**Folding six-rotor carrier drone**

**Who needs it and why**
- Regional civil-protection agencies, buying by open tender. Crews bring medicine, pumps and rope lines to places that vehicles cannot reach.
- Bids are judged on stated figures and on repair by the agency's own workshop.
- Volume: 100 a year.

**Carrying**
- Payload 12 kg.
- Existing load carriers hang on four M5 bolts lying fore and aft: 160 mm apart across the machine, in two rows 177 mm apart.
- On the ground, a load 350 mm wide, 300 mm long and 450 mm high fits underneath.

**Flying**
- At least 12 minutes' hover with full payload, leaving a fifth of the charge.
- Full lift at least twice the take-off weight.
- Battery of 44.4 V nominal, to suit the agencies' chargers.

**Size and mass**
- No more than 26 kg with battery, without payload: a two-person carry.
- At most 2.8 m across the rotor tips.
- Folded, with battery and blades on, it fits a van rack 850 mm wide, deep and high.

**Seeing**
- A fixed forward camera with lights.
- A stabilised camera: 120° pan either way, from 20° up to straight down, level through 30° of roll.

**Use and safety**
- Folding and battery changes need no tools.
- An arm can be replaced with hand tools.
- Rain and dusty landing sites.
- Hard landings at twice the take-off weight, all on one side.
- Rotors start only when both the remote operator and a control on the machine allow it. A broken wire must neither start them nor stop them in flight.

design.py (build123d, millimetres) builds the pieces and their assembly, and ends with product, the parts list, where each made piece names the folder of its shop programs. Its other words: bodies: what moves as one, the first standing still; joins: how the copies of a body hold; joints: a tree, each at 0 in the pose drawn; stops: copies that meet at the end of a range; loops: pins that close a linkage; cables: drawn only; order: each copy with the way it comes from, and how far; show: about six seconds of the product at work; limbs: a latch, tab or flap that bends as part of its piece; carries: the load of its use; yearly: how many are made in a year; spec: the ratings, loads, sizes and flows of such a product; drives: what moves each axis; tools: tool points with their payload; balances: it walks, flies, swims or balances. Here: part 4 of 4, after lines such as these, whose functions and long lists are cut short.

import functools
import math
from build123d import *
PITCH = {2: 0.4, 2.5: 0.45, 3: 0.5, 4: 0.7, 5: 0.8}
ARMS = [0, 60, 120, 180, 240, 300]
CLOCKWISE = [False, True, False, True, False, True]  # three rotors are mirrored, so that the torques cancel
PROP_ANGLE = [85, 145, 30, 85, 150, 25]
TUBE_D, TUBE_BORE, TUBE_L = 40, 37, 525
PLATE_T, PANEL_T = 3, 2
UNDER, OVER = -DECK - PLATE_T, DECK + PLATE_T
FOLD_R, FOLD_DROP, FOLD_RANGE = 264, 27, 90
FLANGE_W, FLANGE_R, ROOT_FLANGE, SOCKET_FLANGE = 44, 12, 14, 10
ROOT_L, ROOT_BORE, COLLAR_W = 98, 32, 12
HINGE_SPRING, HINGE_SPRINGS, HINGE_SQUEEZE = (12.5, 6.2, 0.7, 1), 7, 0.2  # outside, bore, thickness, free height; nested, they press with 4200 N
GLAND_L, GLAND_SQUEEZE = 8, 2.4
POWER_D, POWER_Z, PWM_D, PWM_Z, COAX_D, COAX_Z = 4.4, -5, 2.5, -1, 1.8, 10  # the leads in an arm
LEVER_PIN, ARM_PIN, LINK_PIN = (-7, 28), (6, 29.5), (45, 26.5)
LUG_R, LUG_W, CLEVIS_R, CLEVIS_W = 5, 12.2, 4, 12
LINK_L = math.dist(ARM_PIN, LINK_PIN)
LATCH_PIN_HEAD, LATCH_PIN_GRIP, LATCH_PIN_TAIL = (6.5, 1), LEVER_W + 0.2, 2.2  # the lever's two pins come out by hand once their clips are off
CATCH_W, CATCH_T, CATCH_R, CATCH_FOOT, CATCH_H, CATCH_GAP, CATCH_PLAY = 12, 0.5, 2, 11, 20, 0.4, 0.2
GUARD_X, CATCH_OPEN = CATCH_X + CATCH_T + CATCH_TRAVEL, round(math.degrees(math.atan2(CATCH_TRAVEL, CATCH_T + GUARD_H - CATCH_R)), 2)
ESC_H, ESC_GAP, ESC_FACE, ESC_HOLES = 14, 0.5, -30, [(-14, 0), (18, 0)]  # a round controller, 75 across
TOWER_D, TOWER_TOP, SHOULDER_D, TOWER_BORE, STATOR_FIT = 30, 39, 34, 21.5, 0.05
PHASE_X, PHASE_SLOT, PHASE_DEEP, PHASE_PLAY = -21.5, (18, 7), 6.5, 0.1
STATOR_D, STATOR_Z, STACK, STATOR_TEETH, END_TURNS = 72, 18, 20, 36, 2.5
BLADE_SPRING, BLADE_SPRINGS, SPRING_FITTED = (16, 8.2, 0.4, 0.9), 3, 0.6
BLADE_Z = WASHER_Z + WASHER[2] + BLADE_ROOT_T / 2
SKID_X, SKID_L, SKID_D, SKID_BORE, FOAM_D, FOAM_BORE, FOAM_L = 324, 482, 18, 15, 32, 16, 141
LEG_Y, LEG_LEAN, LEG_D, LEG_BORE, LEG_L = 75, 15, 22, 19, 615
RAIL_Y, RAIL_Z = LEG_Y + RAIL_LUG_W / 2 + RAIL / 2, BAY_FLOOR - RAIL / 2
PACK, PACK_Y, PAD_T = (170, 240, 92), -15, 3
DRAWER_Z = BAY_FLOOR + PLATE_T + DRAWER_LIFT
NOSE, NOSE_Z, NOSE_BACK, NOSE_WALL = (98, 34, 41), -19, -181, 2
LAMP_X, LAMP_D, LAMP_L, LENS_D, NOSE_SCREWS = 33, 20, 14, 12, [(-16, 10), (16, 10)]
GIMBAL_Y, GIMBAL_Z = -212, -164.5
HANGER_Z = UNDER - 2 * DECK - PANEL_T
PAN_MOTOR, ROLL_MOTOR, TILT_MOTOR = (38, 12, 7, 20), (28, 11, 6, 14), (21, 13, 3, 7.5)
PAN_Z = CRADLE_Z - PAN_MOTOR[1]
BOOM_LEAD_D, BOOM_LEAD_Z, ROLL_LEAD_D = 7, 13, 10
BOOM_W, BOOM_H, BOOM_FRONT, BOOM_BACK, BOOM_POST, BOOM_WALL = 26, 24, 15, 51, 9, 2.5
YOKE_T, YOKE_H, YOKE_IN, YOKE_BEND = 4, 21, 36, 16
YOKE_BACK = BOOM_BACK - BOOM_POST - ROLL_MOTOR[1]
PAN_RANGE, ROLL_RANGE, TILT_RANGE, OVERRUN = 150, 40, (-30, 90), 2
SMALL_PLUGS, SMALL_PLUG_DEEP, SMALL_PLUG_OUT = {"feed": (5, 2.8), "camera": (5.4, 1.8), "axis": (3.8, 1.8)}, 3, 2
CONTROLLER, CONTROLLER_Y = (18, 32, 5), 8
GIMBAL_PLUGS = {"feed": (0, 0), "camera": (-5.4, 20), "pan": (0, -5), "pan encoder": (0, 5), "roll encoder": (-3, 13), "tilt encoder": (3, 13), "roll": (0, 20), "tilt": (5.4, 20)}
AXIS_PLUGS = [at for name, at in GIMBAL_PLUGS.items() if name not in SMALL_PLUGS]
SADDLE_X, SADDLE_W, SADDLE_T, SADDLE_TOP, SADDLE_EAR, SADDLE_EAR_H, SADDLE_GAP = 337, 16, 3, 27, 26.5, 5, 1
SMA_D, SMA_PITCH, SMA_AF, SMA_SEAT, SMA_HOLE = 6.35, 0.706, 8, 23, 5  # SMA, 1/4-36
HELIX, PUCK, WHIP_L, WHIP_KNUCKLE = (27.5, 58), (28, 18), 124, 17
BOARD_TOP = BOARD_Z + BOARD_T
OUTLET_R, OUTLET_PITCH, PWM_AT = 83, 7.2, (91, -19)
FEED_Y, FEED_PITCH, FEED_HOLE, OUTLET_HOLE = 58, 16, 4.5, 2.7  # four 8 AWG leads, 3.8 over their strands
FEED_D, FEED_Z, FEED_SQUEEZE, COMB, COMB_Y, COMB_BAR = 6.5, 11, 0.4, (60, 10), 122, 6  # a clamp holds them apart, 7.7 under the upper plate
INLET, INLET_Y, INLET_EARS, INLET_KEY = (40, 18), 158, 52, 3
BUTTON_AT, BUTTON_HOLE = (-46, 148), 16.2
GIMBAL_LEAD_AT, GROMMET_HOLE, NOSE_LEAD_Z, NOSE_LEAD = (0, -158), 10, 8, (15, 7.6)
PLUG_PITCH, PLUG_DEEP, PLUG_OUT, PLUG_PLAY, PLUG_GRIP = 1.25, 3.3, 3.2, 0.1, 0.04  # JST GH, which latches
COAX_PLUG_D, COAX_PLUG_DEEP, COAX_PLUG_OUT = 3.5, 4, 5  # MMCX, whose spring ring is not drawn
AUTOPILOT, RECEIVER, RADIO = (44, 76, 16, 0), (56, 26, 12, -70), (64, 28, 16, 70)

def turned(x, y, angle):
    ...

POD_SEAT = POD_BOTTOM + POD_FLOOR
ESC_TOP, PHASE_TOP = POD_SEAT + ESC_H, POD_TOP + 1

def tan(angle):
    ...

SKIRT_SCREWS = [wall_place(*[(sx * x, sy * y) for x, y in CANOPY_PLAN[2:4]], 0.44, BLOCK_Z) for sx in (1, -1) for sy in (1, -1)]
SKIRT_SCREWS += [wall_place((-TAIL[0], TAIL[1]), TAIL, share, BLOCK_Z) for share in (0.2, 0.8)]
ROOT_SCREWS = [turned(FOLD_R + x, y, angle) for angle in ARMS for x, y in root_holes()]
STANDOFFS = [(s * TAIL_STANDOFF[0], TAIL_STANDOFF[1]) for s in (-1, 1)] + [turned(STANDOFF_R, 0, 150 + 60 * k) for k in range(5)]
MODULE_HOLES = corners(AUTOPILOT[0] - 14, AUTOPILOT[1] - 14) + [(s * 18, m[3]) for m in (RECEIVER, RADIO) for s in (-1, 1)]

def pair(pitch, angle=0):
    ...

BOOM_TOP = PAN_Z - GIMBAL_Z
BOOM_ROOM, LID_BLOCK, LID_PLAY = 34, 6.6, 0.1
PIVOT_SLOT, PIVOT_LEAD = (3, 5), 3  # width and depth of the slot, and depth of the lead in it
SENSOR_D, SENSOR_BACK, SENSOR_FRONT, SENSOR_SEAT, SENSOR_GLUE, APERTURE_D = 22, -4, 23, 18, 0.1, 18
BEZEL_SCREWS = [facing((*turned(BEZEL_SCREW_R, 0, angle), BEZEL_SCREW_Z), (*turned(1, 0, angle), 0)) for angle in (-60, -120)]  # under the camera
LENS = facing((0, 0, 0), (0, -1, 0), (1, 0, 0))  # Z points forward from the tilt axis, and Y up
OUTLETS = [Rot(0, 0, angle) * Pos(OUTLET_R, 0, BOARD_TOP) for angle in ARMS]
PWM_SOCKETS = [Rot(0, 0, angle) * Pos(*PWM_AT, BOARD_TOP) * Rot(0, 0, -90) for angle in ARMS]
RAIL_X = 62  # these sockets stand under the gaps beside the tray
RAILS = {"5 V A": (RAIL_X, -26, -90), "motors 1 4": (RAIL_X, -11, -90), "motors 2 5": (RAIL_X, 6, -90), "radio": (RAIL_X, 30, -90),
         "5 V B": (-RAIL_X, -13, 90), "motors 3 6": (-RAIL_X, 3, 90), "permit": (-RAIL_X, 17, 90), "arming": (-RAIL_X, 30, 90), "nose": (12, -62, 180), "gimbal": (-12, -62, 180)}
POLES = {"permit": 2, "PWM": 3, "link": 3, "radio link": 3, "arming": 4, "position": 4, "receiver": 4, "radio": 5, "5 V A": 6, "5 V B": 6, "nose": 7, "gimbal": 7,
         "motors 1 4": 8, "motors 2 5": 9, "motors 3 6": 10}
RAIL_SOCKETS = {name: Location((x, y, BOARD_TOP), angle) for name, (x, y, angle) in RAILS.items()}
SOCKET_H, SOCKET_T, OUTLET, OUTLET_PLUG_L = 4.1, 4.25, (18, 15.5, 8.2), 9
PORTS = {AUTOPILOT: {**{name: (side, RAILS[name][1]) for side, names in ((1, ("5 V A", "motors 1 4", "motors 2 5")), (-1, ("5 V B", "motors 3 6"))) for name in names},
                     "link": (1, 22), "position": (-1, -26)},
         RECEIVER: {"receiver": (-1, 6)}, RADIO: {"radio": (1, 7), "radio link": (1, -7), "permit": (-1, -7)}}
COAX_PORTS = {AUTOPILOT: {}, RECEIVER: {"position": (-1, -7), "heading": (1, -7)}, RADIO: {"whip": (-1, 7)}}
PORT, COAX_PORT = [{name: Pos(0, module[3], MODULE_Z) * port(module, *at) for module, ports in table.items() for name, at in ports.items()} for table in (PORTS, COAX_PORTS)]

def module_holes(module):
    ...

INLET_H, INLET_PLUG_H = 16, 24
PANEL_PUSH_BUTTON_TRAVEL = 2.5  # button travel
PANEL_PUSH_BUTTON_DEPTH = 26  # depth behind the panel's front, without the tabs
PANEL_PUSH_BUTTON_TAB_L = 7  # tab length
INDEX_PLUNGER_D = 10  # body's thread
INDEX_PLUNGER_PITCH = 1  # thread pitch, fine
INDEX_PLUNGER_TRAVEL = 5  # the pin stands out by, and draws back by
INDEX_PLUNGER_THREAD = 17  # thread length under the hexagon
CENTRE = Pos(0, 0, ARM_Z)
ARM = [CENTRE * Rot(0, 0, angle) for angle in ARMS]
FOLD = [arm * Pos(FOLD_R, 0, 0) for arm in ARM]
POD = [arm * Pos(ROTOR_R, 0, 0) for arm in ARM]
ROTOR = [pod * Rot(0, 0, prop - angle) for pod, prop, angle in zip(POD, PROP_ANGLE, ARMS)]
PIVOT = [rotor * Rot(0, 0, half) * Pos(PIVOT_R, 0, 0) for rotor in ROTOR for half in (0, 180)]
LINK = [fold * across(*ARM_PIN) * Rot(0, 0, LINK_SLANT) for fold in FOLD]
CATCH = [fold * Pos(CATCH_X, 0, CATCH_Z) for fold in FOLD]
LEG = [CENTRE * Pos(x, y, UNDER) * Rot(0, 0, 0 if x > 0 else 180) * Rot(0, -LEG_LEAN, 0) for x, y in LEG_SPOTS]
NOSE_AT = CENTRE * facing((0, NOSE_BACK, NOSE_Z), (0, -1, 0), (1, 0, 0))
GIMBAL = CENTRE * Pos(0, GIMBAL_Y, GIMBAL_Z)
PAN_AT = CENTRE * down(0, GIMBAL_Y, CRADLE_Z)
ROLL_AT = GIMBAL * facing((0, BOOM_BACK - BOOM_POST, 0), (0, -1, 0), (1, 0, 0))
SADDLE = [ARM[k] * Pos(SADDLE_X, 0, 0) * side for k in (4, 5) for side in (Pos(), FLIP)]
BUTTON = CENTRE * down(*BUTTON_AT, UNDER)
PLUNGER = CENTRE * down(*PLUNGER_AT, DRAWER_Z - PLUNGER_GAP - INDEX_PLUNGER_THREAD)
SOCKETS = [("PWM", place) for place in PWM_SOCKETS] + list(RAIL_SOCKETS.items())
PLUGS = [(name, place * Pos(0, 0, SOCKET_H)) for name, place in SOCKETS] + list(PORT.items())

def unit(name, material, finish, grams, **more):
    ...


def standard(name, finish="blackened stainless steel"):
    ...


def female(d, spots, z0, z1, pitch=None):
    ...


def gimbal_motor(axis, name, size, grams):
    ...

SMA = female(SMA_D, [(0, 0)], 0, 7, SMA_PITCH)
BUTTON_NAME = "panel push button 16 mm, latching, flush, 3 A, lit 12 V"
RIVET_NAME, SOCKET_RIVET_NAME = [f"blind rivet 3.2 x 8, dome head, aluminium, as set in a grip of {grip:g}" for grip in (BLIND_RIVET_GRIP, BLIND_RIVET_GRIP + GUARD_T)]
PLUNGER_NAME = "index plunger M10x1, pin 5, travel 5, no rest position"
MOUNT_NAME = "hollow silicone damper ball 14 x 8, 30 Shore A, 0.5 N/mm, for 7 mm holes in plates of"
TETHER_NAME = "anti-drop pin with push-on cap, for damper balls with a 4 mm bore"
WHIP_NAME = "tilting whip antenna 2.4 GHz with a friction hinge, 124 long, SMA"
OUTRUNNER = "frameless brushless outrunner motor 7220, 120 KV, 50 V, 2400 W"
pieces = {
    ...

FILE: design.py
    "Socket rivet": unit(SOCKET_RIVET_NAME, "aluminium AlMg3.5", "aluminium", 0.19, set=True),
    "Socket mandrel": unit(SOCKET_RIVET_NAME, "mild steel", "zinc steel", 0.24, set=True),
    "Speed controller": unit("round potted brushless speed controller 75 x 14, 14S 60 V 80 A, PWM", "epoxy and aluminium", "black plastic", 92, threads=female(3, ESC_HOLES, POD_SEAT, POD_SEAT + 5)),
    "Stator": unit(OUTRUNNER, "copper on silicon steel", "copper", 390),
    "Magnet ring": unit(OUTRUNNER, "steel and neodymium", "#38383a paint", 148),
    "Motor bearing outer": {"bought": "BEARING 6901"},
    "Motor bearing inner": {"bought": "BEARING 6901"},
    "Shaft shim": unit("shim ring 12 x 18 x 0.5, steel, DIN 988", "steel strip, cold rolled", "steel", 0.55),
    "Shaft circlip": unit("shaft circlip DIN 471 12 x 1, groove 11.5 x 1.1", "spring steel", "blackened spring steel", 0.5, flexible=True),
    "Blade washer": unit("ptfe washer M8, 8.4 x 16 x 1, thickness within 0.1", "ptfe", "white plastic", 0.32),
    "Blade shim": unit("shim ring 8 x 14 x 0.5, steel, DIN 988", "steel strip, cold rolled", "steel", 0.41),
    "Blade spring": unit("disc spring DIN 2093 C, 16 x 8.2 x 0.4, 154 N", "stainless spring steel 301", "stainless steel", 0.47, flexible=True),
    **{name: unit(f"button head screw ISO 7380 M4 x 8, {grade}, with locking patch DIN 267-28", material, finish, 1.3,
                  threads=[{"male": True, "d": 4, "pitch": PITCH[4], "from": [0, 0, 0], "to": [0, 0, -8]}])       for name, grade, material, finish in (("Blade screw", "A2", "stainless steel 304", "blackened stainless steel"), ("Hinge screw", "10.9, zinc flake", "alloy steel", "zinc steel"))},
    "Hinge washer": unit("heavy washer DIN 7349 M4, 4.3 x 12 x 1.6", "stainless steel 304", "blackened stainless steel", 1.2),
    "Runner washer": unit("large or penny washer ISO7093 M4, 12 x 1, zinc steel", "mild steel", "zinc steel", 0.77),
    "Plunger body": unit(PLUNGER_NAME, "zinc steel", "zinc steel", 10,
                         threads=[{"male": True, "d": INDEX_PLUNGER_D, "pitch": INDEX_PLUNGER_PITCH, "from": [0, 0, -1], "to": [0, 0, -INDEX_PLUNGER_THREAD]}]),
    "Plunger pin": unit(PLUNGER_NAME, "steel pin, blackened, with a pa6 knob", "black", 10),
    "Battery": unit("lithium polymer battery pack 12S 44.4 V 30 Ah, with handle, protection board, fuse, thermistor and two leads a pole, sealed to IP55", "lithium cells", "#30343c plastic", 7700),
    "Battery strap": unit("hook-and-loop strap 20 x 750", "fabric", "black fabric", 15, flexible=True),
    "Lamp": unit("LED spot lamp 12 V 2 W, 20 across", "aluminium and acrylic", "chrome", 7),
    "Nose camera": unit("board camera 19 x 19, 12 V 1 W", "plastic and glass", "black plastic", 9),
    "Silicone mount": unit(f"{MOUNT_NAME} 2 and 2", "silicone", "dark grey rubber", 0.7),
    "Tray mount": unit(f"{MOUNT_NAME} 3 and 2", "silicone", "dark grey rubber", 0.7),
    "Tether pin": unit(TETHER_NAME, "PA6", "black plastic", 0.2),
    "Tether cap": unit(TETHER_NAME, "PA6", "black plastic", 0.2),
    **gimbal_motor("Pan", "hollow-shaft gimbal motor 3205 with encoder, 12 V 5 W", PAN_MOTOR, 46),
    **gimbal_motor("Roll", "hollow-shaft gimbal motor 2204 with encoder, 12 V 3 W", ROLL_MOTOR, 24),
    **gimbal_motor("Tilt", "hollow-shaft gimbal motor 1605 with encoder, 12 V 2 W", TILT_MOTOR, 15),
    "Gimbal controller": unit("gimbal controller board with three motor drivers, 12 V 1 W, S.Bus", "FR4", "green plastic", 6),
    "Gimbal plug": unit("keyed cable plug, 1 mm pitch, 4 poles, 2 A", "PA6", "white plastic", 0.05),
    "Axis plug": unit("keyed cable plug, 0.8 mm pitch, 4 poles, 0.7 A", "PA6", "white plastic", 0.03),
    "Camera plug": unit("keyed cable plug, 0.8 mm pitch, 6 poles, 0.7 A", "PA6", "white plastic", 0.04),
    "Tilt bearing inner": {"bought": "BEARING 688"},
    "Tilt bearing outer": {"bought": "BEARING 688"},
    "Gimbal camera": unit("camera module 22 x 27 in an aluminium case, with inertial sensor and a 6-pole socket, 12 V 2 W", "aluminium and glass", "black plastic", 22),
    "Camera window": unit("tinted optical window 36 x 1.5", "glass", "#58585c plastic", 3.8),
    "Antenna jack": unit("SMA bulkhead jack on RG178 lead", "brass", "brass", 3, threads=[{"male": True, "d": SMA_D, "pitch": SMA_PITCH, "from": [0, 0, SMA_SEAT], "to": [0, 0, SADDLE_TOP + 6]}]),
    "Satellite antenna": unit("helical GNSS antenna 27.5 x 58, SMA", "ASA", "#4c4c4e plastic", 24, threads=SMA),
    "Whip base": unit(WHIP_NAME, "TPE", "#58585a plastic", 6, threads=SMA),
    "Whip antenna": unit(WHIP_NAME, "TPE", "#58585a plastic", 4),
    "Stub antenna": unit("low-profile GNSS antenna 28 x 18, SMA", "ASA", "#58585a plastic", 9, threads=SMA),
    "Board spacer": unit("round spacer M3 x 6, bore 3.2, outside 6, nylon", "pa6", "natural white nylon", 0.14),
    "Arm outlet": unit("XT60PW board socket, 60 A", "PA6 and brass", "yellow plastic", 4),
    "Arm plug": unit("XT60 cable plug, 60 A", "PA6 and brass", "yellow plastic", 4),
    **{f"Signal {kind} {n}P": unit(f"JST GH {name}, {n} poles, 1 A a pole", "PA6", "white plastic", round(0.04 * n, 2))
       for kind, name in (("socket", "board socket"), ("plug", "latching cable plug")) for n in sorted(set(POLES.values()))},
    "Coax plug": unit("MMCX plug on RG178 lead", "brass", "brass", 0.5),
    "Battery inlet": unit("keyed anti-spark panel socket, 200 A, 400 A peak, sealed to IP55", "PA6 and copper", "black plastic", 40, threads=female(3, pair(INLET_EARS), 0, 5)),
    "Battery plug": unit("keyed anti-spark cable plug, 200 A, 400 A peak, sealed to IP55", "PA6 and copper", "black plastic", 40),
    "Arming switch": unit(BUTTON_NAME, "stainless steel 304", "stainless steel", 13.7, threads=[{"male": True, "d": 16, "pitch": 1, "from": [0, 0, 0], "to": [0, 0, -15]}]),
    "Arming button": unit(BUTTON_NAME, "stainless steel 304", "stainless steel", 2.3),
    "Arming nut": unit(BUTTON_NAME, "nickel brass", "nickel", 2.4, threads=female(16, [(0, 0)], -2, -5, 1)),
    "Grommet": unit("rubber grommet for a 10 mm hole, 10 x 7, 3 mm panel", "rubber", "black rubber", 0.5),
    "Flight controller": unit("flight controller with two inertial sensors, barometer and compass, 5 V 3 W", "aluminium", "black plastic", 60, threads=female(3, module_holes(AUTOPILOT), 0, 5)),
    "Satellite receiver": unit("RTK satellite receiver with two antenna inputs, for position and heading, 5 V 1 W", "aluminium", "dark grey plastic", 28, threads=female(3, module_holes(RECEIVER), 0, 5)),
    "Radio": unit("control and video radio 2.4 GHz with a normally open permit contact, 12 V 4 W", "aluminium", "aluminium", 55, threads=female(3, module_holes(RADIO), 0, 5)),

    **{name: unit(f"headed hinge pin 4 h7, grip {LATCH_PIN_GRIP:g}, grooved for an E-clip, hardened stainless steel", "hardened stainless steel", "stainless steel", 2.4)
       for name in ("Lever pin", "Link pin")},
    "Clevis pin": unit(f"hardened dowel pin 4 m6 x {CLEVIS_W}, stainless steel C1, ISO 8734", "hardened stainless steel", "stainless steel", 1.2),
    "Latch clip": standard("DIN6799 3.2", "stainless steel"),
    "Blade stop": standard("ISO2338 6x16", "stainless steel"),
    "Root dowel": standard("ISO2338 5x8", "stainless steel"),
    "Nose insert": standard("INSERT M3x4", "brass"),
    # Every screw that goes into metal without a lock nut has a nylon locking patch, DIN 267-28, which these names leave out
    **{name: standard(size) for size, names in {
        "ISO7380 M3x6": ["Controller screw", "Tray screw"],
        "ISO7380 M3x8": ["Canopy screw", "Nose screw", "Inlet screw"],
        "ISO7380 M3x10": ["Block screw", "Hub screw"],
        "ISO7380 M3x16": ["Board screw"],
        "ISO7380 M4x10": ["Lower frame screw", "Upper frame screw", "Post screw", "Hanger screw"],
        "ISO7380 M4x12": ["Bracket screw"],
        "ISO7380 M4x16": ["Rail screw"],
        "ISO7380 M4x25": ["Floor bolt"],
        "ISO7380 M5x12": ["Leg screw", "Root screw"],
        "ISO4762 M2x5": ["Pan stator screw", "Pan rotor screw", "Yoke screw", "Bezel screw"],
        "ISO4762 M2x6": ["Roll rotor screw", "Tilt rotor screw"],
        "ISO4762 M2x12": ["Roll stator screw"],
        "ISO4762 M3x8": ["Pan stop"],
        "ISO4762 M3x12": ["Pod screw"],
        "ISO4762 M3x16": ["Saddle screw"],
        "ISO4762 M4x16": ["Socket screw", "Motor screw", "Leg pinch screw"],
        "ISO4762 M4x20": ["Tee screw"],
        "ISO4035 M3": ["Link nut"],
        "ISO4035 M10x1": ["Plunger nut"],
        "ISO10511 M3": ["Saddle nut", "Board nut", "Pan stop nut"],
        "ISO10511 M4": ["Floor nut"],
        "TAPPING 2.2x9.5": ["Lid screw"],
        "TAPPING 3.5x13": ["Corner screw", "Clamp screw"],
    }.items() for name in names},
}


def copies(name, count, first=1):
    return [f"{name}-{first + k}" for k in range(count)]


def share(name, each, k):
    """The copies that belong to the k-th arm, leg or side."""
    return copies(name, each, each * k + 1)


def one(*names):
    return [f"{name}-1" for name in names]


def coded_copies(kind, table):
    """The names of these sockets or plugs."""
    poles = [POLES[name] for name, _ in table]
    return [f"Signal {kind} {n}P-{poles[:k + 1].count(n)}" for k, n in enumerate(poles)]


def point(place, x=0, y=0, z=0):
    return [round(v, 3) for v in (place * Pos(x, y, z)).position]


def way(place, x, y, z):
    return [round(v, 6) for v in (place * Pos(x, y, z)).position - place.position]


def put(names, direction=(0, 0, 1), travel=30, place=CENTRE):
    return {"put": [names] if isinstance(names, str) else names, "from": way(place, *direction), "travel": travel}


def group(name, first, *steps):
    return {"group": name, "steps": [{"put": [first] if isinstance(first, str) else first}, *steps]}


UP, DOWN, LEFT, RIGHT, FORE, AFT = (0, 0, 1), (0, 0, -1), (-1, 0, 0), (1, 0, 0), (0, -1, 0), (0, 1, 0)
TUBES = copies("Arm tube", 4) + copies("Front arm tube", 2)
BLADES = [share("Blade CW" if CLOCKWISE[k] else "Blade CCW", 2, k // 2) for k in range(6)]
ANTENNAS, MODULES = one("Satellite antenna", "Whip base", "Stub antenna"), one("Flight controller", "Satellite receiver", "Radio")
SOCKET_COPIES, PLUG_COPIES = coded_copies("socket", SOCKETS), coded_copies("plug", PLUGS)
CONTROLLER_PLUGS = ["Gimbal plug-1", "Camera plug-2", *copies("Axis plug", len(AXIS_PLUGS))]
DRAWER_OUT = 280
BLADE_LEAD, BLADE_TRAIL = 116.5, 113.8  # how far a blade folds each way, until it meets its stop pin
BLADE_STOW, WHIP_STOW = 90, 90
HUB_ACROSS = [90 - (prop - angle) % 180 for prop, angle in zip(PROP_ANGLE, ARMS)]  # the rotor's turn that lays its hub across the arm


def knee(fold):
    """The angle from the lever to the link, with the arm folded so far."""
    x, z = turned(ARM_PIN[0], ARM_PIN[1] + FOLD_DROP, -fold)
    lever, span = math.dist(LEVER_PIN, LINK_PIN), math.dist(LEVER_PIN, (x, z - FOLD_DROP))
    return math.degrees(math.acos((lever ** 2 + LINK_L ** 2 - span ** 2) / (2 * lever * LINK_L)))


# The turnbuckle is set so that the shut latch clamps the flanges with 500 N; the lever then takes about 25 N at its wings to pass dead centre. The safety catch holds it down besides.
# To fold, a thumb pushes the catch outward, the lever is lifted, and the arm is pushed down against the hinge's friction until its heel meets the root's lip.
KNEE_OPEN = -round(knee(0) + knee(FOLD_RANGE), 2)

bodies, joints, joins, loops, stops, drives, limbs = {"frame": ["Lower plate-1"]}, [], [], [], [], [], []
root_steps, arm_steps, propeller_steps, stowed = [], [], [], {}
for k, (fold, pod_at, rotor_at) in enumerate(zip(FOLD, POD, ROTOR)):
    n, arm_tube_name = k + 1, TUBES[k]
    own = lambda *names: [f"{name}-{n}" for name in names]
    outers, inners, washers = share("Motor bearing outer", 2, k), share("Motor bearing inner", 2, k), share("Blade washer", 4, k)
    bushes, pins = share("Hinge bush", 2, k), share("Blade pin", 2, k)
    dowels, drag_washers, drag_plates, clips = share("Root dowel", 2, k), share("Friction washer", 2, k), share("Friction plate", 2, k), share("Latch clip", 2, k)
    springs, shims, blade_bushes = share("Blade spring", 2 * BLADE_SPRINGS, k), share("Blade shim", 2, k), share("Blade bush", 2, k)
    stop_pins, blade_range = share("Blade stop", 2, k), [-BLADE_LEAD, BLADE_TRAIL] if CLOCKWISE[k] else [-BLADE_TRAIL, BLADE_LEAD]

    bodies[f"arm {n}"] = [arm_tube_name, *own("Arm socket", "Socket screw", "Socket rivet", "Socket mandrel", "Clevis pin", "Motor pod", "Neck bush", "Pod rivet", "Rivet mandrel",
                                              "Safety catch", "Catch stop", "Speed controller", "Motor base", "Phase plug", "Stator"),
                          *bushes, *drag_washers, *outers, *share("Pod screw", 2, k), *share("Controller screw", 2, k), *share("Motor screw", 4, k)]
    bodies[f"lever {n}"], bodies[f"link {n}"] = [*own("Latch lever", "Link pin"), clips[1]], own("Latch link", "Link eye", "Link stud", "Link nut", "Eye nut")
    bodies[f"rotor {n}"] = [*own("Motor bell", "Magnet ring", "Motor shaft", "Shaft shim", "Shaft circlip", "Hub plate", "Hub strap"),
                            *inners, *washers, *springs, *shims, *pins, *stop_pins, *share("Hub screw", 4, k), *share("Blade screw", 2, k)]

    hinge = way(fold, 0, 1, 0)
    inward = 1 if (PROP_ANGLE[k] - ARMS[k]) % 360 < 180 else -1
    stow = {f"rotor {n}": HUB_ACROSS[k], f"blade {n}a": inward * BLADE_STOW, f"blade {n}b": -inward * BLADE_STOW, f"catch {n}": CATCH_OPEN, **({"whip": WHIP_STOW} if k == 4 else {})}
    stowed.update(stow)
    limbs.append({"name": f"catch {n}", "of": f"Safety catch-{n}", "box": [[-CATCH_R, -CATCH_W, CATCH_R], [CATCH_FOOT, CATCH_W, 2 * CATCH_H]],
                  "at": point(CATCH[k], CATCH_T / 2, 0, CATCH_R), "axis": hinge, "range": [0, CATCH_OPEN]})  # there the leaf lies on the fins of its stop
    joints += [
        {"name": f"fold {n}", "type": "hinge", "on": "frame", "moves": f"arm {n}", "at": point(fold, 0, 0, -FOLD_DROP), "axis": hinge,
         "holds_by": [drag_plates[1], drag_washers[1]]},
        {"name": f"latch {n}", "type": "hinge", "on": "frame", "moves": f"lever {n}", "at": point(fold, LEVER_PIN[0], 0, LEVER_PIN[1]), "axis": hinge},
        {"name": f"knee {n}", "type": "hinge", "on": f"lever {n}", "moves": f"link {n}", "at": point(fold, LINK_PIN[0], 0, LINK_PIN[1]), "axis": hinge,
         "range": [KNEE_OPEN, 0], "after": stow, "holds_by": own("Safety catch", "Latch lever")},
        {"name": f"rotor {n}", "type": "hinge", "on": f"arm {n}", "moves": f"rotor {n}", "at": point(pod_at, 0, 0, TOWER_TOP), "axis": list(UP)}]
    for j, side in enumerate("ab"):
        bodies[f"blade {n}{side}"] = [BLADES[k][j], blade_bushes[j]]
        joins.append([BLADES[k][j], blade_bushes[j], "overmould"])
        joints.append({"name": f"blade {n}{side}", "type": "hinge", "on": f"rotor {n}", "moves": f"blade {n}{side}", "at": point(PIVOT[2 * k + j], 0, 0, BLADE_Z), "axis": list(UP),
                       "range": blade_range, "holds_by": [washers[2 * j + 1], blade_bushes[j]]})
        stops += [{"joint": f"blade {n}{side}", "at": at, "between": [BLADES[k][j], stop_pins[j]]} for at in blade_range]
    loops.append({"between": [f"link {n}", f"arm {n}"], "at": point(fold, ARM_PIN[0], 0, ARM_PIN[1]), "axis": hinge})
    stops += [{"joint": f"knee {n}", "at": 0, "between": own("Link eye", "Arm socket")}, {"joint": f"knee {n}", "at": KNEE_OPEN, "between": own("Arm socket", "Arm root")}]
    # Hovering at 35 kg: 3030 rpm, 57 N, 1.8 N m. At most: 4500 rpm, 130 N, 4.3 N m, 55 A, 41 V.
    drives.append({"joint": f"rotor {n}", "by": own("Stator", "Magnet ring"), "rated": 2.2, "peak": 4.5, "speed": 27000})

    joins += [[*own("Clevis pin", "Arm socket"), "glue"],  # retaining compound; the shut lever's cheeks also cover both its ends
              *[[name, f"Arm socket-{n}", "glue"] for name in drag_washers],
              [arm_tube_name, f"Arm socket-{n}", "clamp"], [arm_tube_name, f"Motor pod-{n}", "clamp"],
              [*own("Rivet mandrel", "Pod rivet"), "crimp"], [*own("Socket mandrel", "Socket rivet"), "crimp"],
              [*own("Neck bush", "Motor pod"), "press"], [*own("Root gland", "Arm root"), "press"],
              *[[name, f"Arm root-{n}", "press"] for name in dowels], [*own("Phase plug", "Motor base"), "glue"],
              [*own("Stator", "Motor base"), "glue"], [*own("Magnet ring", "Motor bell"), "glue"], [*own("Motor shaft", "Motor bell"), "press"],
              *[[name, f"Arm socket-{n}", "press"] for name in bushes], *[[name, f"Hub plate-{n}", "press"] for name in stop_pins],
              *[[name, f"Motor base-{n}", "press"] for name in outers],  # a light fit with retaining compound, against a shoulder
              *[[name, f"Motor shaft-{n}", "press"] for name in inners]]  # a transition fit, held endwise by bell and circlip

    saddle_steps = []
    if k >= 4:  # the front arms carry the antennas
        top, bottom = share("Antenna saddle", 2, k - 4)
        screws, nuts, fitted = share("Saddle screw", 2, k - 4), share("Saddle nut", 2, k - 4), range(2 * (k - 4), min(2 * k - 6, 3))
        jacks, antennas = [f"Antenna jack-{j + 1}" for j in fitted], [ANTENNAS[j] for j in fitted]
        bodies[f"arm {n}"] += [top, bottom, *screws, *nuts, *jacks, *antennas]
        joins += [[top, arm_tube_name, "clamp"], [bottom, arm_tube_name, "clamp"]]
        saddle_steps = [*[put(name, side) for name, side in zip(jacks, (UP, DOWN))], put(top, UP, 40), put(bottom, DOWN, 40), put(screws), put(nuts, DOWN),
                        put(antennas[0]), *[put([name, "Whip antenna-1"], DOWN) for name in antennas[1:]]]

    root_steps.append(group(f"root {n}", f"Arm root-{n}", put(dowels, DOWN, 10)))
    arm_steps += [
        group(f"link {n}", f"Link stud-{n}", put(own("Link nut"), LEFT, 15, LINK[k]), put(own("Latch link"), LEFT, 15, LINK[k]),
              put(own("Eye nut"), RIGHT, 15, LINK[k]), put(own("Link eye"), RIGHT, 15, LINK[k])),
        group(f"bell {n}", f"Motor bell-{n}", put(own("Motor shaft"), UP, 55), put(own("Magnet ring"), DOWN, 45)),
        # The base is screwed to the press's nest by its four M4. A tubular anvil, 15.5 across, rises through the empty lower seat and backs the upper inner ring as the shaft goes in.
        # The lower bearing follows under a mandrel that bears on both its rings, with the shaft's head on the anvil, so that no pressing force passes through the balls.
        group(f"motor {n}", f"Motor base-{n}", put([outers[1], inners[1]]), put(own("Stator")), put(own("Phase plug"), DOWN),
              put(f"@bell {n}", UP, 50), put([outers[0], inners[0]], DOWN), put(own("Shaft shim"), DOWN), put(own("Shaft circlip"), DOWN)),
        group(f"pod {n}", f"Motor pod-{n}", put(own("Neck bush"), LEFT, 60, fold)),
        group(f"arm {n}", f"Arm socket-{n}", *[put(name, side, 20, fold) for both in (bushes, drag_washers, drag_plates) for name, side in zip(both, (FORE, AFT))],
              *[put(name, AFT, 20, fold) for name in share("Hinge spring", HINGE_SPRINGS, k)],  # a short pin holds these in line until the hinge pin pushes it out
              put(arm_tube_name, RIGHT, 60, fold), put(own("Socket screw"), AFT, 30, fold), put(own("Safety catch")), put(own("Catch stop"), RIGHT, 15, fold),
              put(own("Socket rivet", "Socket mandrel")),
              put(f"@link {n}"), put(own("Clevis pin"), AFT, 30, fold), *saddle_steps,
              put(f"@pod {n}", RIGHT, 50, fold), put(share("Pod screw", 2, k)), put(own("Pod rivet", "Rivet mandrel")),
              put(own("Speed controller")), put(share("Controller screw", 2, k), DOWN), put(f"@motor {n}"), put(share("Motor screw", 4, k), DOWN)),
        put(own("Fold seal"), RIGHT, 20, fold), put(f"@arm {n}", RIGHT, 40, fold), put(own("Hinge pin"), AFT, 50, fold),
        put(own("Hinge washer"), FORE, 20, fold), put(own("Hinge screw"), FORE, 20, fold),
        put(own("Latch lever")), put(own("Lever pin", "Link pin"), FORE, 30, fold), put(clips, LEFT, 10, fold),
        put(own("Root gland"), LEFT, 15, fold)]
    propeller_steps += [
        group(f"hub {n}", f"Hub plate-{n}", put(stop_pins), put(pins, DOWN)), put(f"@hub {n}"), put(share("Hub screw", 4, k)),
        *[put(springs[j::BLADE_SPRINGS]) for j in range(BLADE_SPRINGS)], put(shims), put(washers[::2]),
        *[step for blade, bush in zip(BLADES[k], blade_bushes) for step in (group(f"moulded {blade}", bush, put(blade)), put(f"@moulded {blade}"))],
        put(washers[1::2]), put(own("Hub strap")), put(share("Blade screw", 2, k))]

bodies.update({
    "boom": one("Pan rotor", "Gimbal boom", "Boom lid", "Gimbal controller", "Roll stator") + copies("Pan rotor screw", 2) + copies("Lid screw", 2) + copies("Roll stator screw", 2)
    + CONTROLLER_PLUGS,
    "yoke": one("Roll rotor", "Gimbal yoke", "Tilt stator", "Tilt pivot", "Tilt bearing inner") + copies("Roll rotor screw", 2) + copies("Yoke screw", 4),
    "camera": one("Tilt rotor", "Camera shell", "Camera bezel", "Gimbal camera", "Camera plug", "Camera window", "Tilt bearing outer") + copies("Tilt rotor screw", 2) + copies("Bezel screw", 2),
    "drawer": one("Battery drawer", "Battery pad", "Battery") + copies("Battery corner", 4) + copies("Corner screw", 8) + copies("Battery strap", 2),
    "plunger": one("Plunger pin"),
    "whip": one("Whip antenna"), "button": one("Arming button")})
joints += [
    {"name": "pan", "type": "hinge", "on": "frame", "moves": "boom", "at": point(CENTRE, 0, GIMBAL_Y, PAN_Z), "axis": list(UP), "range": [-PAN_RANGE, PAN_RANGE]},
    {"name": "roll", "type": "hinge", "on": "boom", "moves": "yoke", "at": point(GIMBAL, 0, YOKE_BACK), "axis": list(AFT), "range": [-ROLL_RANGE, ROLL_RANGE]},
    {"name": "tilt", "type": "hinge", "on": "yoke", "moves": "camera", "at": point(GIMBAL), "axis": list(RIGHT), "range": list(TILT_RANGE)},
    {"name": "whip", "type": "hinge", "on": "arm 5", "moves": "whip", "at": point(SADDLE[1], 0, 0, SADDLE_TOP + WHIP_KNUCKLE), "axis": way(SADDLE[1], *AFT),
     "range": [0, WHIP_STOW], "holds_by": one("Whip base", "Whip antenna")},
    {"name": "arming", "type": "slide", "on": "frame", "moves": "button", "at": point(BUTTON), "axis": list(UP), "range": [0, PANEL_PUSH_BUTTON_TRAVEL]},
    {"name": "plunger", "type": "slide", "on": "frame", "moves": "plunger", "at": point(PLUNGER), "axis": list(DOWN), "range": [0, INDEX_PLUNGER_TRAVEL]},
    {"name": "drawer", "type": "slide", "on": "frame", "moves": "drawer", "at": point(CENTRE, 0, 0, DRAWER_Z), "axis": list(AFT), "range": [0, DRAWER_OUT], "comes_out": True,
     "after": {"plunger": INDEX_PLUNGER_TRAVEL}, "holds_by": one("Plunger pin", "Battery drawer")}]  # the pack is unplugged first
stops.append({"joint": "drawer", "at": 0, "between": one("Battery drawer", "Drawer runner")})
drives += [{"joint": axis.lower(), "by": one(f"{axis} stator", f"{axis} rotor"), "rated": rated, "peak": 2 * rated, "speed": 90}
           for axis, rated in (("Pan", 0.06), ("Roll", 0.03), ("Tilt", 0.015))]
joins += [
    *[[f"Leg tube-{k + 1}", f"{name}-{k + 1}", "clamp"] for k in range(4) for name in ("Leg socket", "Rail clamp", "Skid tee")],
    *[[f"Skid tube-{k // 2 + 1}", f"{name}-{k + 1}", how] for k in range(4) for name, how in (("Skid tee", "clamp"), ("Skid sleeve", "press"))],
    *[[name, "Canopy-1", "glue"] for name in copies("Vent grille", 2) + copies("Vent membrane", 4)],
    *[[name, "Nose housing-1", "press"] for name in copies("Nose insert", 2)],  # knurled, and set with heat
    *[[name, "Nose housing-1", "glue"] for name in copies("Lamp", 2) + one("Nose camera")],
    *[[name, "Battery-1", "tie"] for name in copies("Battery strap", 2)],  # drawn tight and closed by hook and loop
    [*one("Battery pad", "Battery drawer"), "glue"],
    [*one("Gimbal controller", "Boom lid"), "glue"], [*one("Gimbal camera", "Camera bezel"), "glue"],
    [*one("Camera window", "Camera bezel"), "glue"], [*one("Tilt bearing outer", "Camera shell"), "press"], [*one("Tilt bearing inner", "Tilt pivot"), "press"],
    *[[pin, name, "press"] for kind in ("Silicone mount", "Tether cap") for pin, name in zip(copies("Tether pin", 4), copies(kind, 4))],
    *[[name, "Power board-1", "solder"] for name in copies("Arm outlet", 6) + SOCKET_COPIES],
    *[[plug, seat, "snap"] for plug, seat in zip(PLUG_COPIES, SOCKET_COPIES + [name for name, module in zip(MODULES, PORTS) for _ in PORTS[module]])],
    # The other plugs hold by their contacts and ribs, and pull out by hand
    *[[plug, seat, "press"] for plug, seat in zip(copies("Arm plug", 6), copies("Arm outlet", 6))], [*one("Battery plug", "Battery inlet"), "press"],
    *[[plug, seat, "press"] for plug, seat in zip(copies("Coax plug", len(COAX_PORT)), [name for name, module in zip(MODULES, COAX_PORTS) for _ in COAX_PORTS[module]])],
    *[[plug, "Gimbal controller-1", "press"] for plug in CONTROLLER_PLUGS], [*one("Camera plug", "Gimbal camera"), "press"]]

order = [
    {"put": ["Lower plate-1"]},
    *[step for root_step in root_steps for step in (root_step, put("@" + root_step["group"], UP, 40))],

    put(copies("Standoff", len(STANDOFFS)) + copies("Canopy block", 6), UP, 40),
    put(copies("Lower frame screw", len(ROOT_SCREWS + STANDOFFS)) + copies("Block screw", 12), DOWN),
    put(copies("Leg socket", 4) + copies("Bay post", 8), DOWN), put(copies("Leg screw", 16) + copies("Post screw", 8)),
    group("board", "Power board-1", put(copies("Arm outlet", 6) + SOCKET_COPIES)),
    put(copies("Board spacer", 6)), put("@board", UP, 50), put(copies("Board screw", 6)), put(copies("Board nut", 6), DOWN),
    put("Battery inlet-1"), put(copies("Inlet screw", 2), DOWN), put(one("Arming switch", "Arming button"), DOWN), put("Arming nut-1"), put("Grommet-1", DOWN),
    put("Feed clamp-1"), put(copies("Clamp screw", 2), DOWN), put("Clamp bar-1"), put(copies("Clamp screw", 2, 3)),
    group("nose", "Nose housing-1", put(copies("Nose insert", 2), AFT), put(copies("Lamp", 2) + one("Nose camera"), AFT, 50),
          put("Nose cover-1", AFT), put("Nose bracket-1", AFT), put(copies("Nose screw", 2), AFT)),
    put("@nose", UP, 60), put(copies("Standoff", 4, len(STANDOFFS) + 1), DOWN), put(copies("Bracket screw", 4)),
    put(one("Front wall") + copies("Side wall", 2), DOWN),
    group("plunger", one("Plunger body", "Plunger pin"), put("Plunger nut-1")),
    group("floor", "Bay floor-1", put("@plunger", DOWN), put("Plunger nut-2")),
    put("@floor", DOWN), put(copies("Post screw", 8, 9), DOWN),
    *[step for k, leg_at in enumerate(LEG) for step in (put(f"Leg tube-{k + 1}", DOWN, 50, leg_at), put(f"Leg pinch screw-{k + 1}", AFT, 30, leg_at),
                                                         put(f"Rail clamp-{k + 1}", DOWN, LEG_L - 100, leg_at))],
    put(copies("Payload rail", 2), DOWN), put(copies("Rail screw", 4)[::2], FORE), put(copies("Rail screw", 4)[1::2], AFT),
    {"put": copies("Drawer runner", 2), "path": [[0, 0, 15], [0, 300, 0]]}, put(copies("Floor bolt", 4), DOWN), put(copies("Runner washer", 4), UP, 10), put(copies("Floor nut", 4), UP, 10),
    *[step for k in range(2) for step in (
        group(f"skid {k + 1}", f"Skid tube-{k + 1}", *[put(f"{name}-{2 * k + j + 1}", side, SKID_L / 2) for name in ("Skid tee", "Skid sleeve") for j, side in enumerate((FORE, AFT))]),
        put(f"@skid {k + 1}", DOWN, 50, LEG[2 * k]), put(share("Tee screw", 2, k), RIGHT, 30, LEG[2 * k]))],
    *arm_steps,
    *[put(f"Arm plug-{k + 1}", RIGHT, 15, arm) for k, arm in enumerate(ARM)], put(PLUG_COPIES[:len(SOCKETS)]),
    group("upper deck", "Upper plate-1", put(copies("Tray mount", 4))),
    put("@upper deck"), put(copies("Root screw", len(ROOT_SCREWS)) + copies("Upper frame screw", len(STANDOFFS))),
    group("avionics", "Avionics tray-1", put(MODULES), put(copies("Tray screw", len(MODULE_HOLES)), DOWN)), put("@avionics"),
    *[put(name, UP, 15, place) for name, place in zip(PLUG_COPIES[len(SOCKETS):], PORT.values())],
    *[put(f"Coax plug-{k + 1}", UP, 10, place) for k, place in enumerate(COAX_PORT.values())],
    group("hanger", "Gimbal hanger-1", put(copies("Silicone mount", 4), DOWN), put(copies("Tether pin", 4))),
    put("@hanger", DOWN), put(copies("Hanger screw", 4), DOWN),
    # The camera's lead is threaded through pivot and bearing and plugged in before the bezel goes on. The leads then go back through the roll motor, widest plug first.
    group("lens", "Camera bezel-1", put("Gimbal camera-1", AFT), put("Camera window-1", FORE), put("Camera plug-1", LEFT, 15)),
    group("camera", "Camera shell-1", put(one("Tilt stator", "Tilt rotor"), RIGHT), put(copies("Tilt rotor screw", 2), LEFT, 55),
          put(one("Tilt bearing outer", "Tilt bearing inner"), LEFT), put("Tilt pivot-1", LEFT), put("@lens", FORE, 35),
          *[put(f"Bezel screw-{k + 1}", UP, 15, LENS * place) for k, place in enumerate(BEZEL_SCREWS)]),
    group("cradle", "Gimbal cradle-1", put("Pan stop-1", DOWN), put("Pan stop nut-1")),
    group("gimbal", "Gimbal boom-1", put(one("Pan stator", "Pan rotor")), put(copies("Pan rotor screw", 2), DOWN),
          put(one("Roll stator", "Roll rotor"), FORE), put(copies("Roll stator screw", 2), AFT), put("Gimbal yoke-1", FORE), put(copies("Roll rotor screw", 2), FORE),
          put("@camera", FORE, 50), put(copies("Yoke screw", 2), RIGHT), put(copies("Yoke screw", 2, 3), LEFT), put("@cradle"), put(copies("Pan stator screw", 2))),
    put("@gimbal", DOWN), put(copies("Tether cap", 4), DOWN, 10),
    # The feed goes down through grommet and pan motor by its small plug. Only then are the eight plugs seated, with the lid held under the boom, and the lid is shut.
    group("boom lid", "Boom lid-1", put("Gimbal controller-1"), put(CONTROLLER_PLUGS, UP, 10)),
    {"put": ["@boom lid"], "path": [[0, 0, -12], [60, 0, 0]]}, put("Lid screw-1", LEFT), put("Lid screw-2", RIGHT),
    group("canopy", "Canopy-1", put(copies("Vent grille", 2), (0, -1, 0.3), 15), put(copies("Vent membrane", 4), AFT, 15)), put("@canopy", UP, 100),
    *[put(f"Canopy screw-{k + 1}", UP, 20, place) for k, place in enumerate(SKIRT_SCREWS)],
    *propeller_steps,
    group("pack", "Battery drawer-1", put(one("Battery pad") + copies("Battery corner", 4)), put(copies("Corner screw", 8), DOWN), put("Battery-1"),
          {"put": copies("Battery strap", 2), "in_place": "tied"}),
    {**put("@pack", AFT, 330), "aside": {"Plunger pin-1": [0, 0, -INDEX_PLUNGER_TRAVEL]}}, put("Battery plug-1", DOWN, 20)]


def lead(d, finish, *runs, radius=None):
    """A cable along straight runs, each (body, place, corners), with its corners bent round."""
    nodes = [(body, (place * Pos(*corner)).position) for body, place, run in runs for corner in run]
    heading = lambda a, b: (b[1] - a[1]).normalized()
    through = [(*nodes[0], heading(*nodes[:2]))]
    for before, (body, at), after in zip(nodes, nodes[1:], nodes[2:]):
        a, b = heading(before, (body, at)), heading((body, at), after)
        reach = (radius or BEND * d) * tan(a.get_angle(b) / 2)
        through += [(body, at - a * reach, a), (body, at + b * reach, b)] if reach > 0.5 else [(body, at, (a + b).normalized())]
    through.append((*nodes[-1], heading(*nodes[-2:])))
    return {"d": d, "finish": finish, "through": [[body, [round(v, 2) for v in at], [round(v, 4) for v in along]] for body, at, along in through]}


def inboard(*run):
    return "frame", CENTRE, run


def off(place, *heights):
    """A run straight out of a plug."""
    return "frame", CENTRE * place, [(0, 0, z) for z in heights]


def through_fold(k, y, z, wound=False):
    """Through the gland and the root, and over the fold. A wound lead lies in the root in two loose turns round the others: 110 of slack, of which folding takes 52."""
    turns = [(-66 + 5.7 * j, *turned(math.copysign(17.7, z), 0, 45 - 90 * j)) for j in range(8)] + [(-12, y, z)] if wound else []
    return [("frame", FOLD[k], [(-ROOT_L - 14, y, z), (-ROOT_L + GLAND_L + 10, y, z), *turns, (-4, y, z)]), (f"arm {k + 1}", FOLD[k], [(SOCKET_FLANGE + 10, y, z)])]


def coiled(k, y, z, phase):
    """Three loose turns in the tube, which pay out as the arm folds."""
    return f"arm {k + 1}", FOLD[k], [(90, y, z), *[(130 + 28 * j, *turned(TUBE_BORE / 2 - 3.5, 0, phase + 90 * j)) for j in range(13)], (506, y, z)]


# Supply rails, and what each feeds:
#   44.4 V, 12S 30 Ah pack: 100 A hovering at full load, 330 A for seconds. Pack, two 8 AWG leads a pole, 400 A plug and inlet, two more a pole, power board. Pulling the plug isolates everything.
#     Six 70 A fuses, six 0.5 mOhm shunts, six XT60 outlets, two 12 AWG leads each (17 A hovering, 55 A peak), six 80 A speed controllers, a phase plug each, six stators. Sensorless, no brakes.
#     A monitor at each shunt gives that arm's current, the pack's voltage and the charge drawn, three on each 5 V lead's I2C. The flight controller turns for home on the charge
#     that is left, and holds each arm to 55 A, which is 330 A in all, on a full pack too.
#   Four converters on the power board, each behind a fuse of its own:
#     5 V A and 5 V B, 1.5 A each: flight controller (inertial sensors, barometer, stand-by compass), and through it the satellite receiver.
#     12 V, 0.5 A: the radio alone.
#     12 V, 2 A, with one fuse for the nose camera and both lamps and one for the gimbal controller. That has three phase leads and an encoder lead to each motor, and six wires to its camera:
#       12 V, ground, video, and 3.3 V, clock and data for the inertial sensor.
#   Signals: one PWM line for each speed controller, from the flight controller over the power board. Both pictures go over the board to the radio.
#     Coaxial leads reach the radio's whip and the two satellite antennas on the front arms, which give position and heading.
#   Stop: each PWM line passes a gate on the power board that is shut unless it is enabled; a speed controller without pulses stops. The enable is one loop through the radio's
#     permit contact and the latching arming button. Either of them, a plug out, a broken lead or a dead radio opens it. The button's ring is lit while the gates are open, and
#     the flight controller reads the loop back and refuses to start unless it has seen it both open and closed. Only in flight does its pulse train hold an enable that is
#     already there, so that a broken loop brings a landing and not a fall; if the pulses end, the loop alone decides. Each rotor has its own gate, fed from both
#     5 V rails. The button is only for work on the ground: the permit is given and taken from the transmitter, outside the rotors' sweep.
# Over each fold the leads share a braided sleeve, which is not drawn
BEND, COAX_BEND = 3.4, 10.5  # diameters; mm
RED, DARK, SIGNAL = "red rubber", "black rubber", "grey rubber"
PLUG_BACK, PLUG_TOP = OUTLET[0] - 2 + OUTLET_PLUG_L, SOCKET_H + PLUG_OUT
cables = []
for k in range(6):
    arm_body = f"arm {k + 1}"
    cables += [lead(POWER_D, finish, ("frame", CENTRE * OUTLETS[k], [(PLUG_BACK, y, OUTLET[2] / 2), (PLUG_BACK + 15, y, OUTLET[2] / 2)]), *through_fold(k, y, POWER_Z),
                    coiled(k, y, POWER_Z, phase), (arm_body, POD[k], [(ESC_FACE, y, POWER_Z)])) for y, phase, finish in ((OUTLET_PITCH / 2, -30, RED), (-OUTLET_PITCH / 2, 210, DARK))]
    cables.append(lead(PWM_D, SIGNAL, off(PWM_SOCKETS[k], PLUG_TOP, PLUG_TOP + 11), *through_fold(k, 0, PWM_Z), coiled(k, 0, PWM_Z, 90), (arm_body, POD[k], [(ESC_FACE, 0, PWM_Z)])))
    cables += [lead(3, DARK, (arm_body, POD[k], [(PHASE_X, y, PHASE_TOP), (PHASE_X, y, STATOR_Z - END_TURNS)])) for y in (-4.5, 0, 4.5)]
for s, finish in ((1, RED), (-1, DARK)):
    pole, plug_end = s * FEED_PITCH / 2, UNDER - INLET_PLUG_H
    for side in (-1, 1):  # two leads a pole come from the pack, and two more fan out from the inlet to their seats in the clamp
        start, x = pole + side * s * (FEED_D / 2 + 0.1), pole * (2 + side)
        cables.append(lead(FEED_D, finish, ("drawer", CENTRE, [(start, PACK_Y + PACK[1] / 2, plug_end - 40)]), inboard((start, INLET_Y, plug_end - 40), (start, INLET_Y, plug_end))))
        cables.append(lead(FEED_D, finish, inboard((start, INLET_Y, UNDER + INLET_H), (start, INLET_Y, FEED_Z), (x, COMB_Y + COMB[1], FEED_Z), (x, FEED_Y, FEED_Z), (x, FEED_Y, BOARD_TOP)),
                           radius=3.05 * FEED_D))


def to_tray(name):
    """From the power board up through the hatch, beside the tray, to a port."""
    (x, y, _), at = RAILS[name], PORT[name].position
    return lead(2, SIGNAL, off(RAIL_SOCKETS[name], PLUG_TOP), inboard((x, y, at.Z), *[(x, at.Y, at.Z)] * (y != round(at.Y))), off(PORT[name], PLUG_OUT))


def coax(name, k, side, hatch_y, *run):
    """From its plug along the tray, down through the hatch, and out to a jack on top of an arm or under it."""
    at = COAX_PORT[name].position
    x = math.copysign(RAIL_X + 4, at.X)
    return lead(COAX_D, "brown rubber", off(COAX_PORT[name], COAX_PLUG_OUT), inboard((x, at.Y, at.Z), (x, hatch_y, at.Z), *[(x, *corner) for corner in run]),
                *through_fold(k, 0, side * COAX_Z, True), (f"arm {k + 1}", ARM[k], [(SADDLE_X, 0, side * 6), (SADDLE_X, 0, side * (TUBE_BORE / 2 - 1))]), radius=COAX_BEND)


def from_controller(plug, pin=0):
    x, y = GIMBAL_PLUGS[plug]
    return x + pin, y, BOOM_TOP - BOOM_H + PANEL_T + CONTROLLER[2] + SMALL_PLUG_OUT


def along_boom(start, x, end_x, end_z, layer=0):
    """From a plug on the gimbal's controller down the back of the boom to the roll axis."""
    z, y = BOOM_TOP - BOOM_H + PANEL_T + BOOM_LEAD_Z - 0.7 + 1.8 * layer, BOOM_BACK - 2.5 + 1.7 * layer
    return "boom", GIMBAL, [start, (*start[:2], z), (x, BOOM_ROOM - 2, z), (x, y, z), (x, y, 16), (end_x, y, end_z)]


def to_pan(start, angle):
    """Up the hollow shaft to the pan motor's stator."""
    return (("boom", GIMBAL, [start, (*turned(2.4, 0, angle), BOOM_TOP - 6)]), ("frame", PAN_AT, [(*turned(2.4, 0, -angle), 8), (*turned(PAN_MOTOR[2] / 2, 0, -angle), 2)]))


def to_tilt(x, z, angle):
    """From the roll motor's hollow shaft round the yoke to the tilt motor's stator."""
    end = turned(TILT_MOTOR[0] / 2, 0, angle)
    return "yoke", GIMBAL, [(x, YOKE_LANE, z), (25, YOKE_LANE, z), (YOKE_IN - 2, 16, end[1]), (YOKE_IN - 2, *end)]


YOKE_LANE, PHASE_D, THIN_D, ARMING_Z = YOKE_BACK - YOKE_T - 4, 0.8, 1.2, 15.5
cables += [
    *[to_tray(name) for name in RAILS if name in PORT],
    lead(2, SIGNAL, off(PORT["link"], PLUG_OUT, 28), off(PORT["radio link"], 18, PLUG_OUT)),
    lead(2, SIGNAL, off(PORT["position"], PLUG_OUT, 20), off(PORT["receiver"], 14, PLUG_OUT)),
    lead(2, SIGNAL, off(RAIL_SOCKETS["arming"], PLUG_TOP, ARMING_Z - BOARD_TOP), inboard((*BUTTON_AT, ARMING_Z), (*BUTTON_AT, UNDER + PANEL_PUSH_BUTTON_DEPTH + PANEL_PUSH_BUTTON_TAB_L))),
    coax("position", 4, 1, -30, (-30, 12)), coax("whip", 4, -1, 23, (23, 4), (-70, 4)), coax("heading", 5, 1, -30, (-30, 12)),
    lead(2.5, SIGNAL, off(RAIL_SOCKETS["nose"], PLUG_TOP, PLUG_TOP + 11), inboard((12, -135, -4), (0, -163, NOSE_Z + NOSE_LEAD_Z)),
         ("frame", NOSE_AT, [(0, NOSE_LEAD_Z, NOSE[2] - NOSE_WALL - 16)])),
    *[lead(THIN_D, RED, ("frame", NOSE_AT, [(s * 6, -3, NOSE[2] - NOSE_WALL - 16), (s * 6, -3, 16), (s * LAMP_X, 0, 16), (s * LAMP_X, 0, NOSE[2] - NOSE_WALL - LAMP_L)])) for s in (-1, 1)],
    lead(2.5, DARK, off(RAIL_SOCKETS["gimbal"], PLUG_TOP, PLUG_TOP + 18), inboard((-12, -135, 6), (*GIMBAL_LEAD_AT, -4), (*GIMBAL_LEAD_AT, -44), (0, GIMBAL_Y, -44), (0, GIMBAL_Y, HANGER_Z)),
         ("boom", GIMBAL, [from_controller("feed")])),
    lead(THIN_D, DARK, along_boom(from_controller("camera"), -2.6, -1.2, 0), ("yoke", GIMBAL, [(-1.2, YOKE_LANE, 0), (PIVOT_LEAD - YOKE_IN, YOKE_LANE, 0), (PIVOT_LEAD - YOKE_IN, 0, 0)]),
         ("camera", GIMBAL, [(-SENSOR_D / 2 - SMALL_PLUG_OUT, 0, 0)])),
    # One lead with supply, ground and signal to each encoder
    lead(THIN_D, SIGNAL, *to_pan(from_controller("pan encoder"), 90)),
    lead(THIN_D, SIGNAL, along_boom(from_controller("roll encoder"), -1, -3.4, -2, 1), ("boom", ROLL_AT, [(-3.4, -2, 0)])),
    lead(THIN_D, SIGNAL, along_boom(from_controller("tilt encoder"), 1, 0.6, -2, 1), to_tilt(0.6, -2, -45))]
for s in (-1, 0, 1):  # three phase leads to each gimbal motor
    roll = turned(4, 0, 90 - 20 * s)
    cables += [lead(PHASE_D, DARK, *to_pan(from_controller("pan", s), 25 * s - 90)),
               lead(PHASE_D, DARK, along_boom(from_controller("roll", s), (s - 1) * PHASE_D, *roll), ("boom", ROLL_AT, [(*roll, 0)])),
               lead(PHASE_D, DARK, along_boom(from_controller("tilt", s), (s + 2) * PHASE_D, 1.2, s * PHASE_D), to_tilt(1.2, s * PHASE_D, 20 * s))]


def flying(turns):
    return {f"rotor {k + 1}": HUB_ACROSS[k] + (-360 if CLOCKWISE[k] else 360) * turns for k in range(6)}


blades_stowed = {name: angle for name, angle in stowed.items() if not name.startswith("rotor")}
product = {
    "name": "Folding hexacopter",
    "yearly": 100,
    "pieces": pieces,
    "bodies": bodies,
    "joins": joins,
    "joints": joints,
    "loops": loops,
    "stops": stops,
    "limbs": limbs,
    "drives": drives,
    "tools": [{"on": "Payload rail-1", "at": point(CENTRE, 0, 0, RAIL_Z), "payload_kg": 12}],
    "balances": True,
    "cables": cables,
    "order": order,
    "carries": [{"on": copies("Payload rail", 2), "newtons": 120}],
    "spec": {"grams": 23200,
             "volts": 44.4,
             "loads": [{"on": name, "newtons": 130, "way": list(UP)} for name in copies("Motor pod", 6)]},
    "show": [
        {"move": {**flying(3), "pan": 80, "tilt": 60}, "seconds": 1.4, "steady": True},
        {"move": {**flying(6), "pan": -80, "roll": 30}, "seconds": 1.4, "steady": True},
        {"move": {**flying(8), "pan": 0, "roll": 0, "tilt": 0}, "seconds": 1.2},
        {"move": blades_stowed, "seconds": 0.8},
        {"move": {f"knee {k + 1}": KNEE_OPEN for k in range(6)}, "seconds": 1.4}],
}
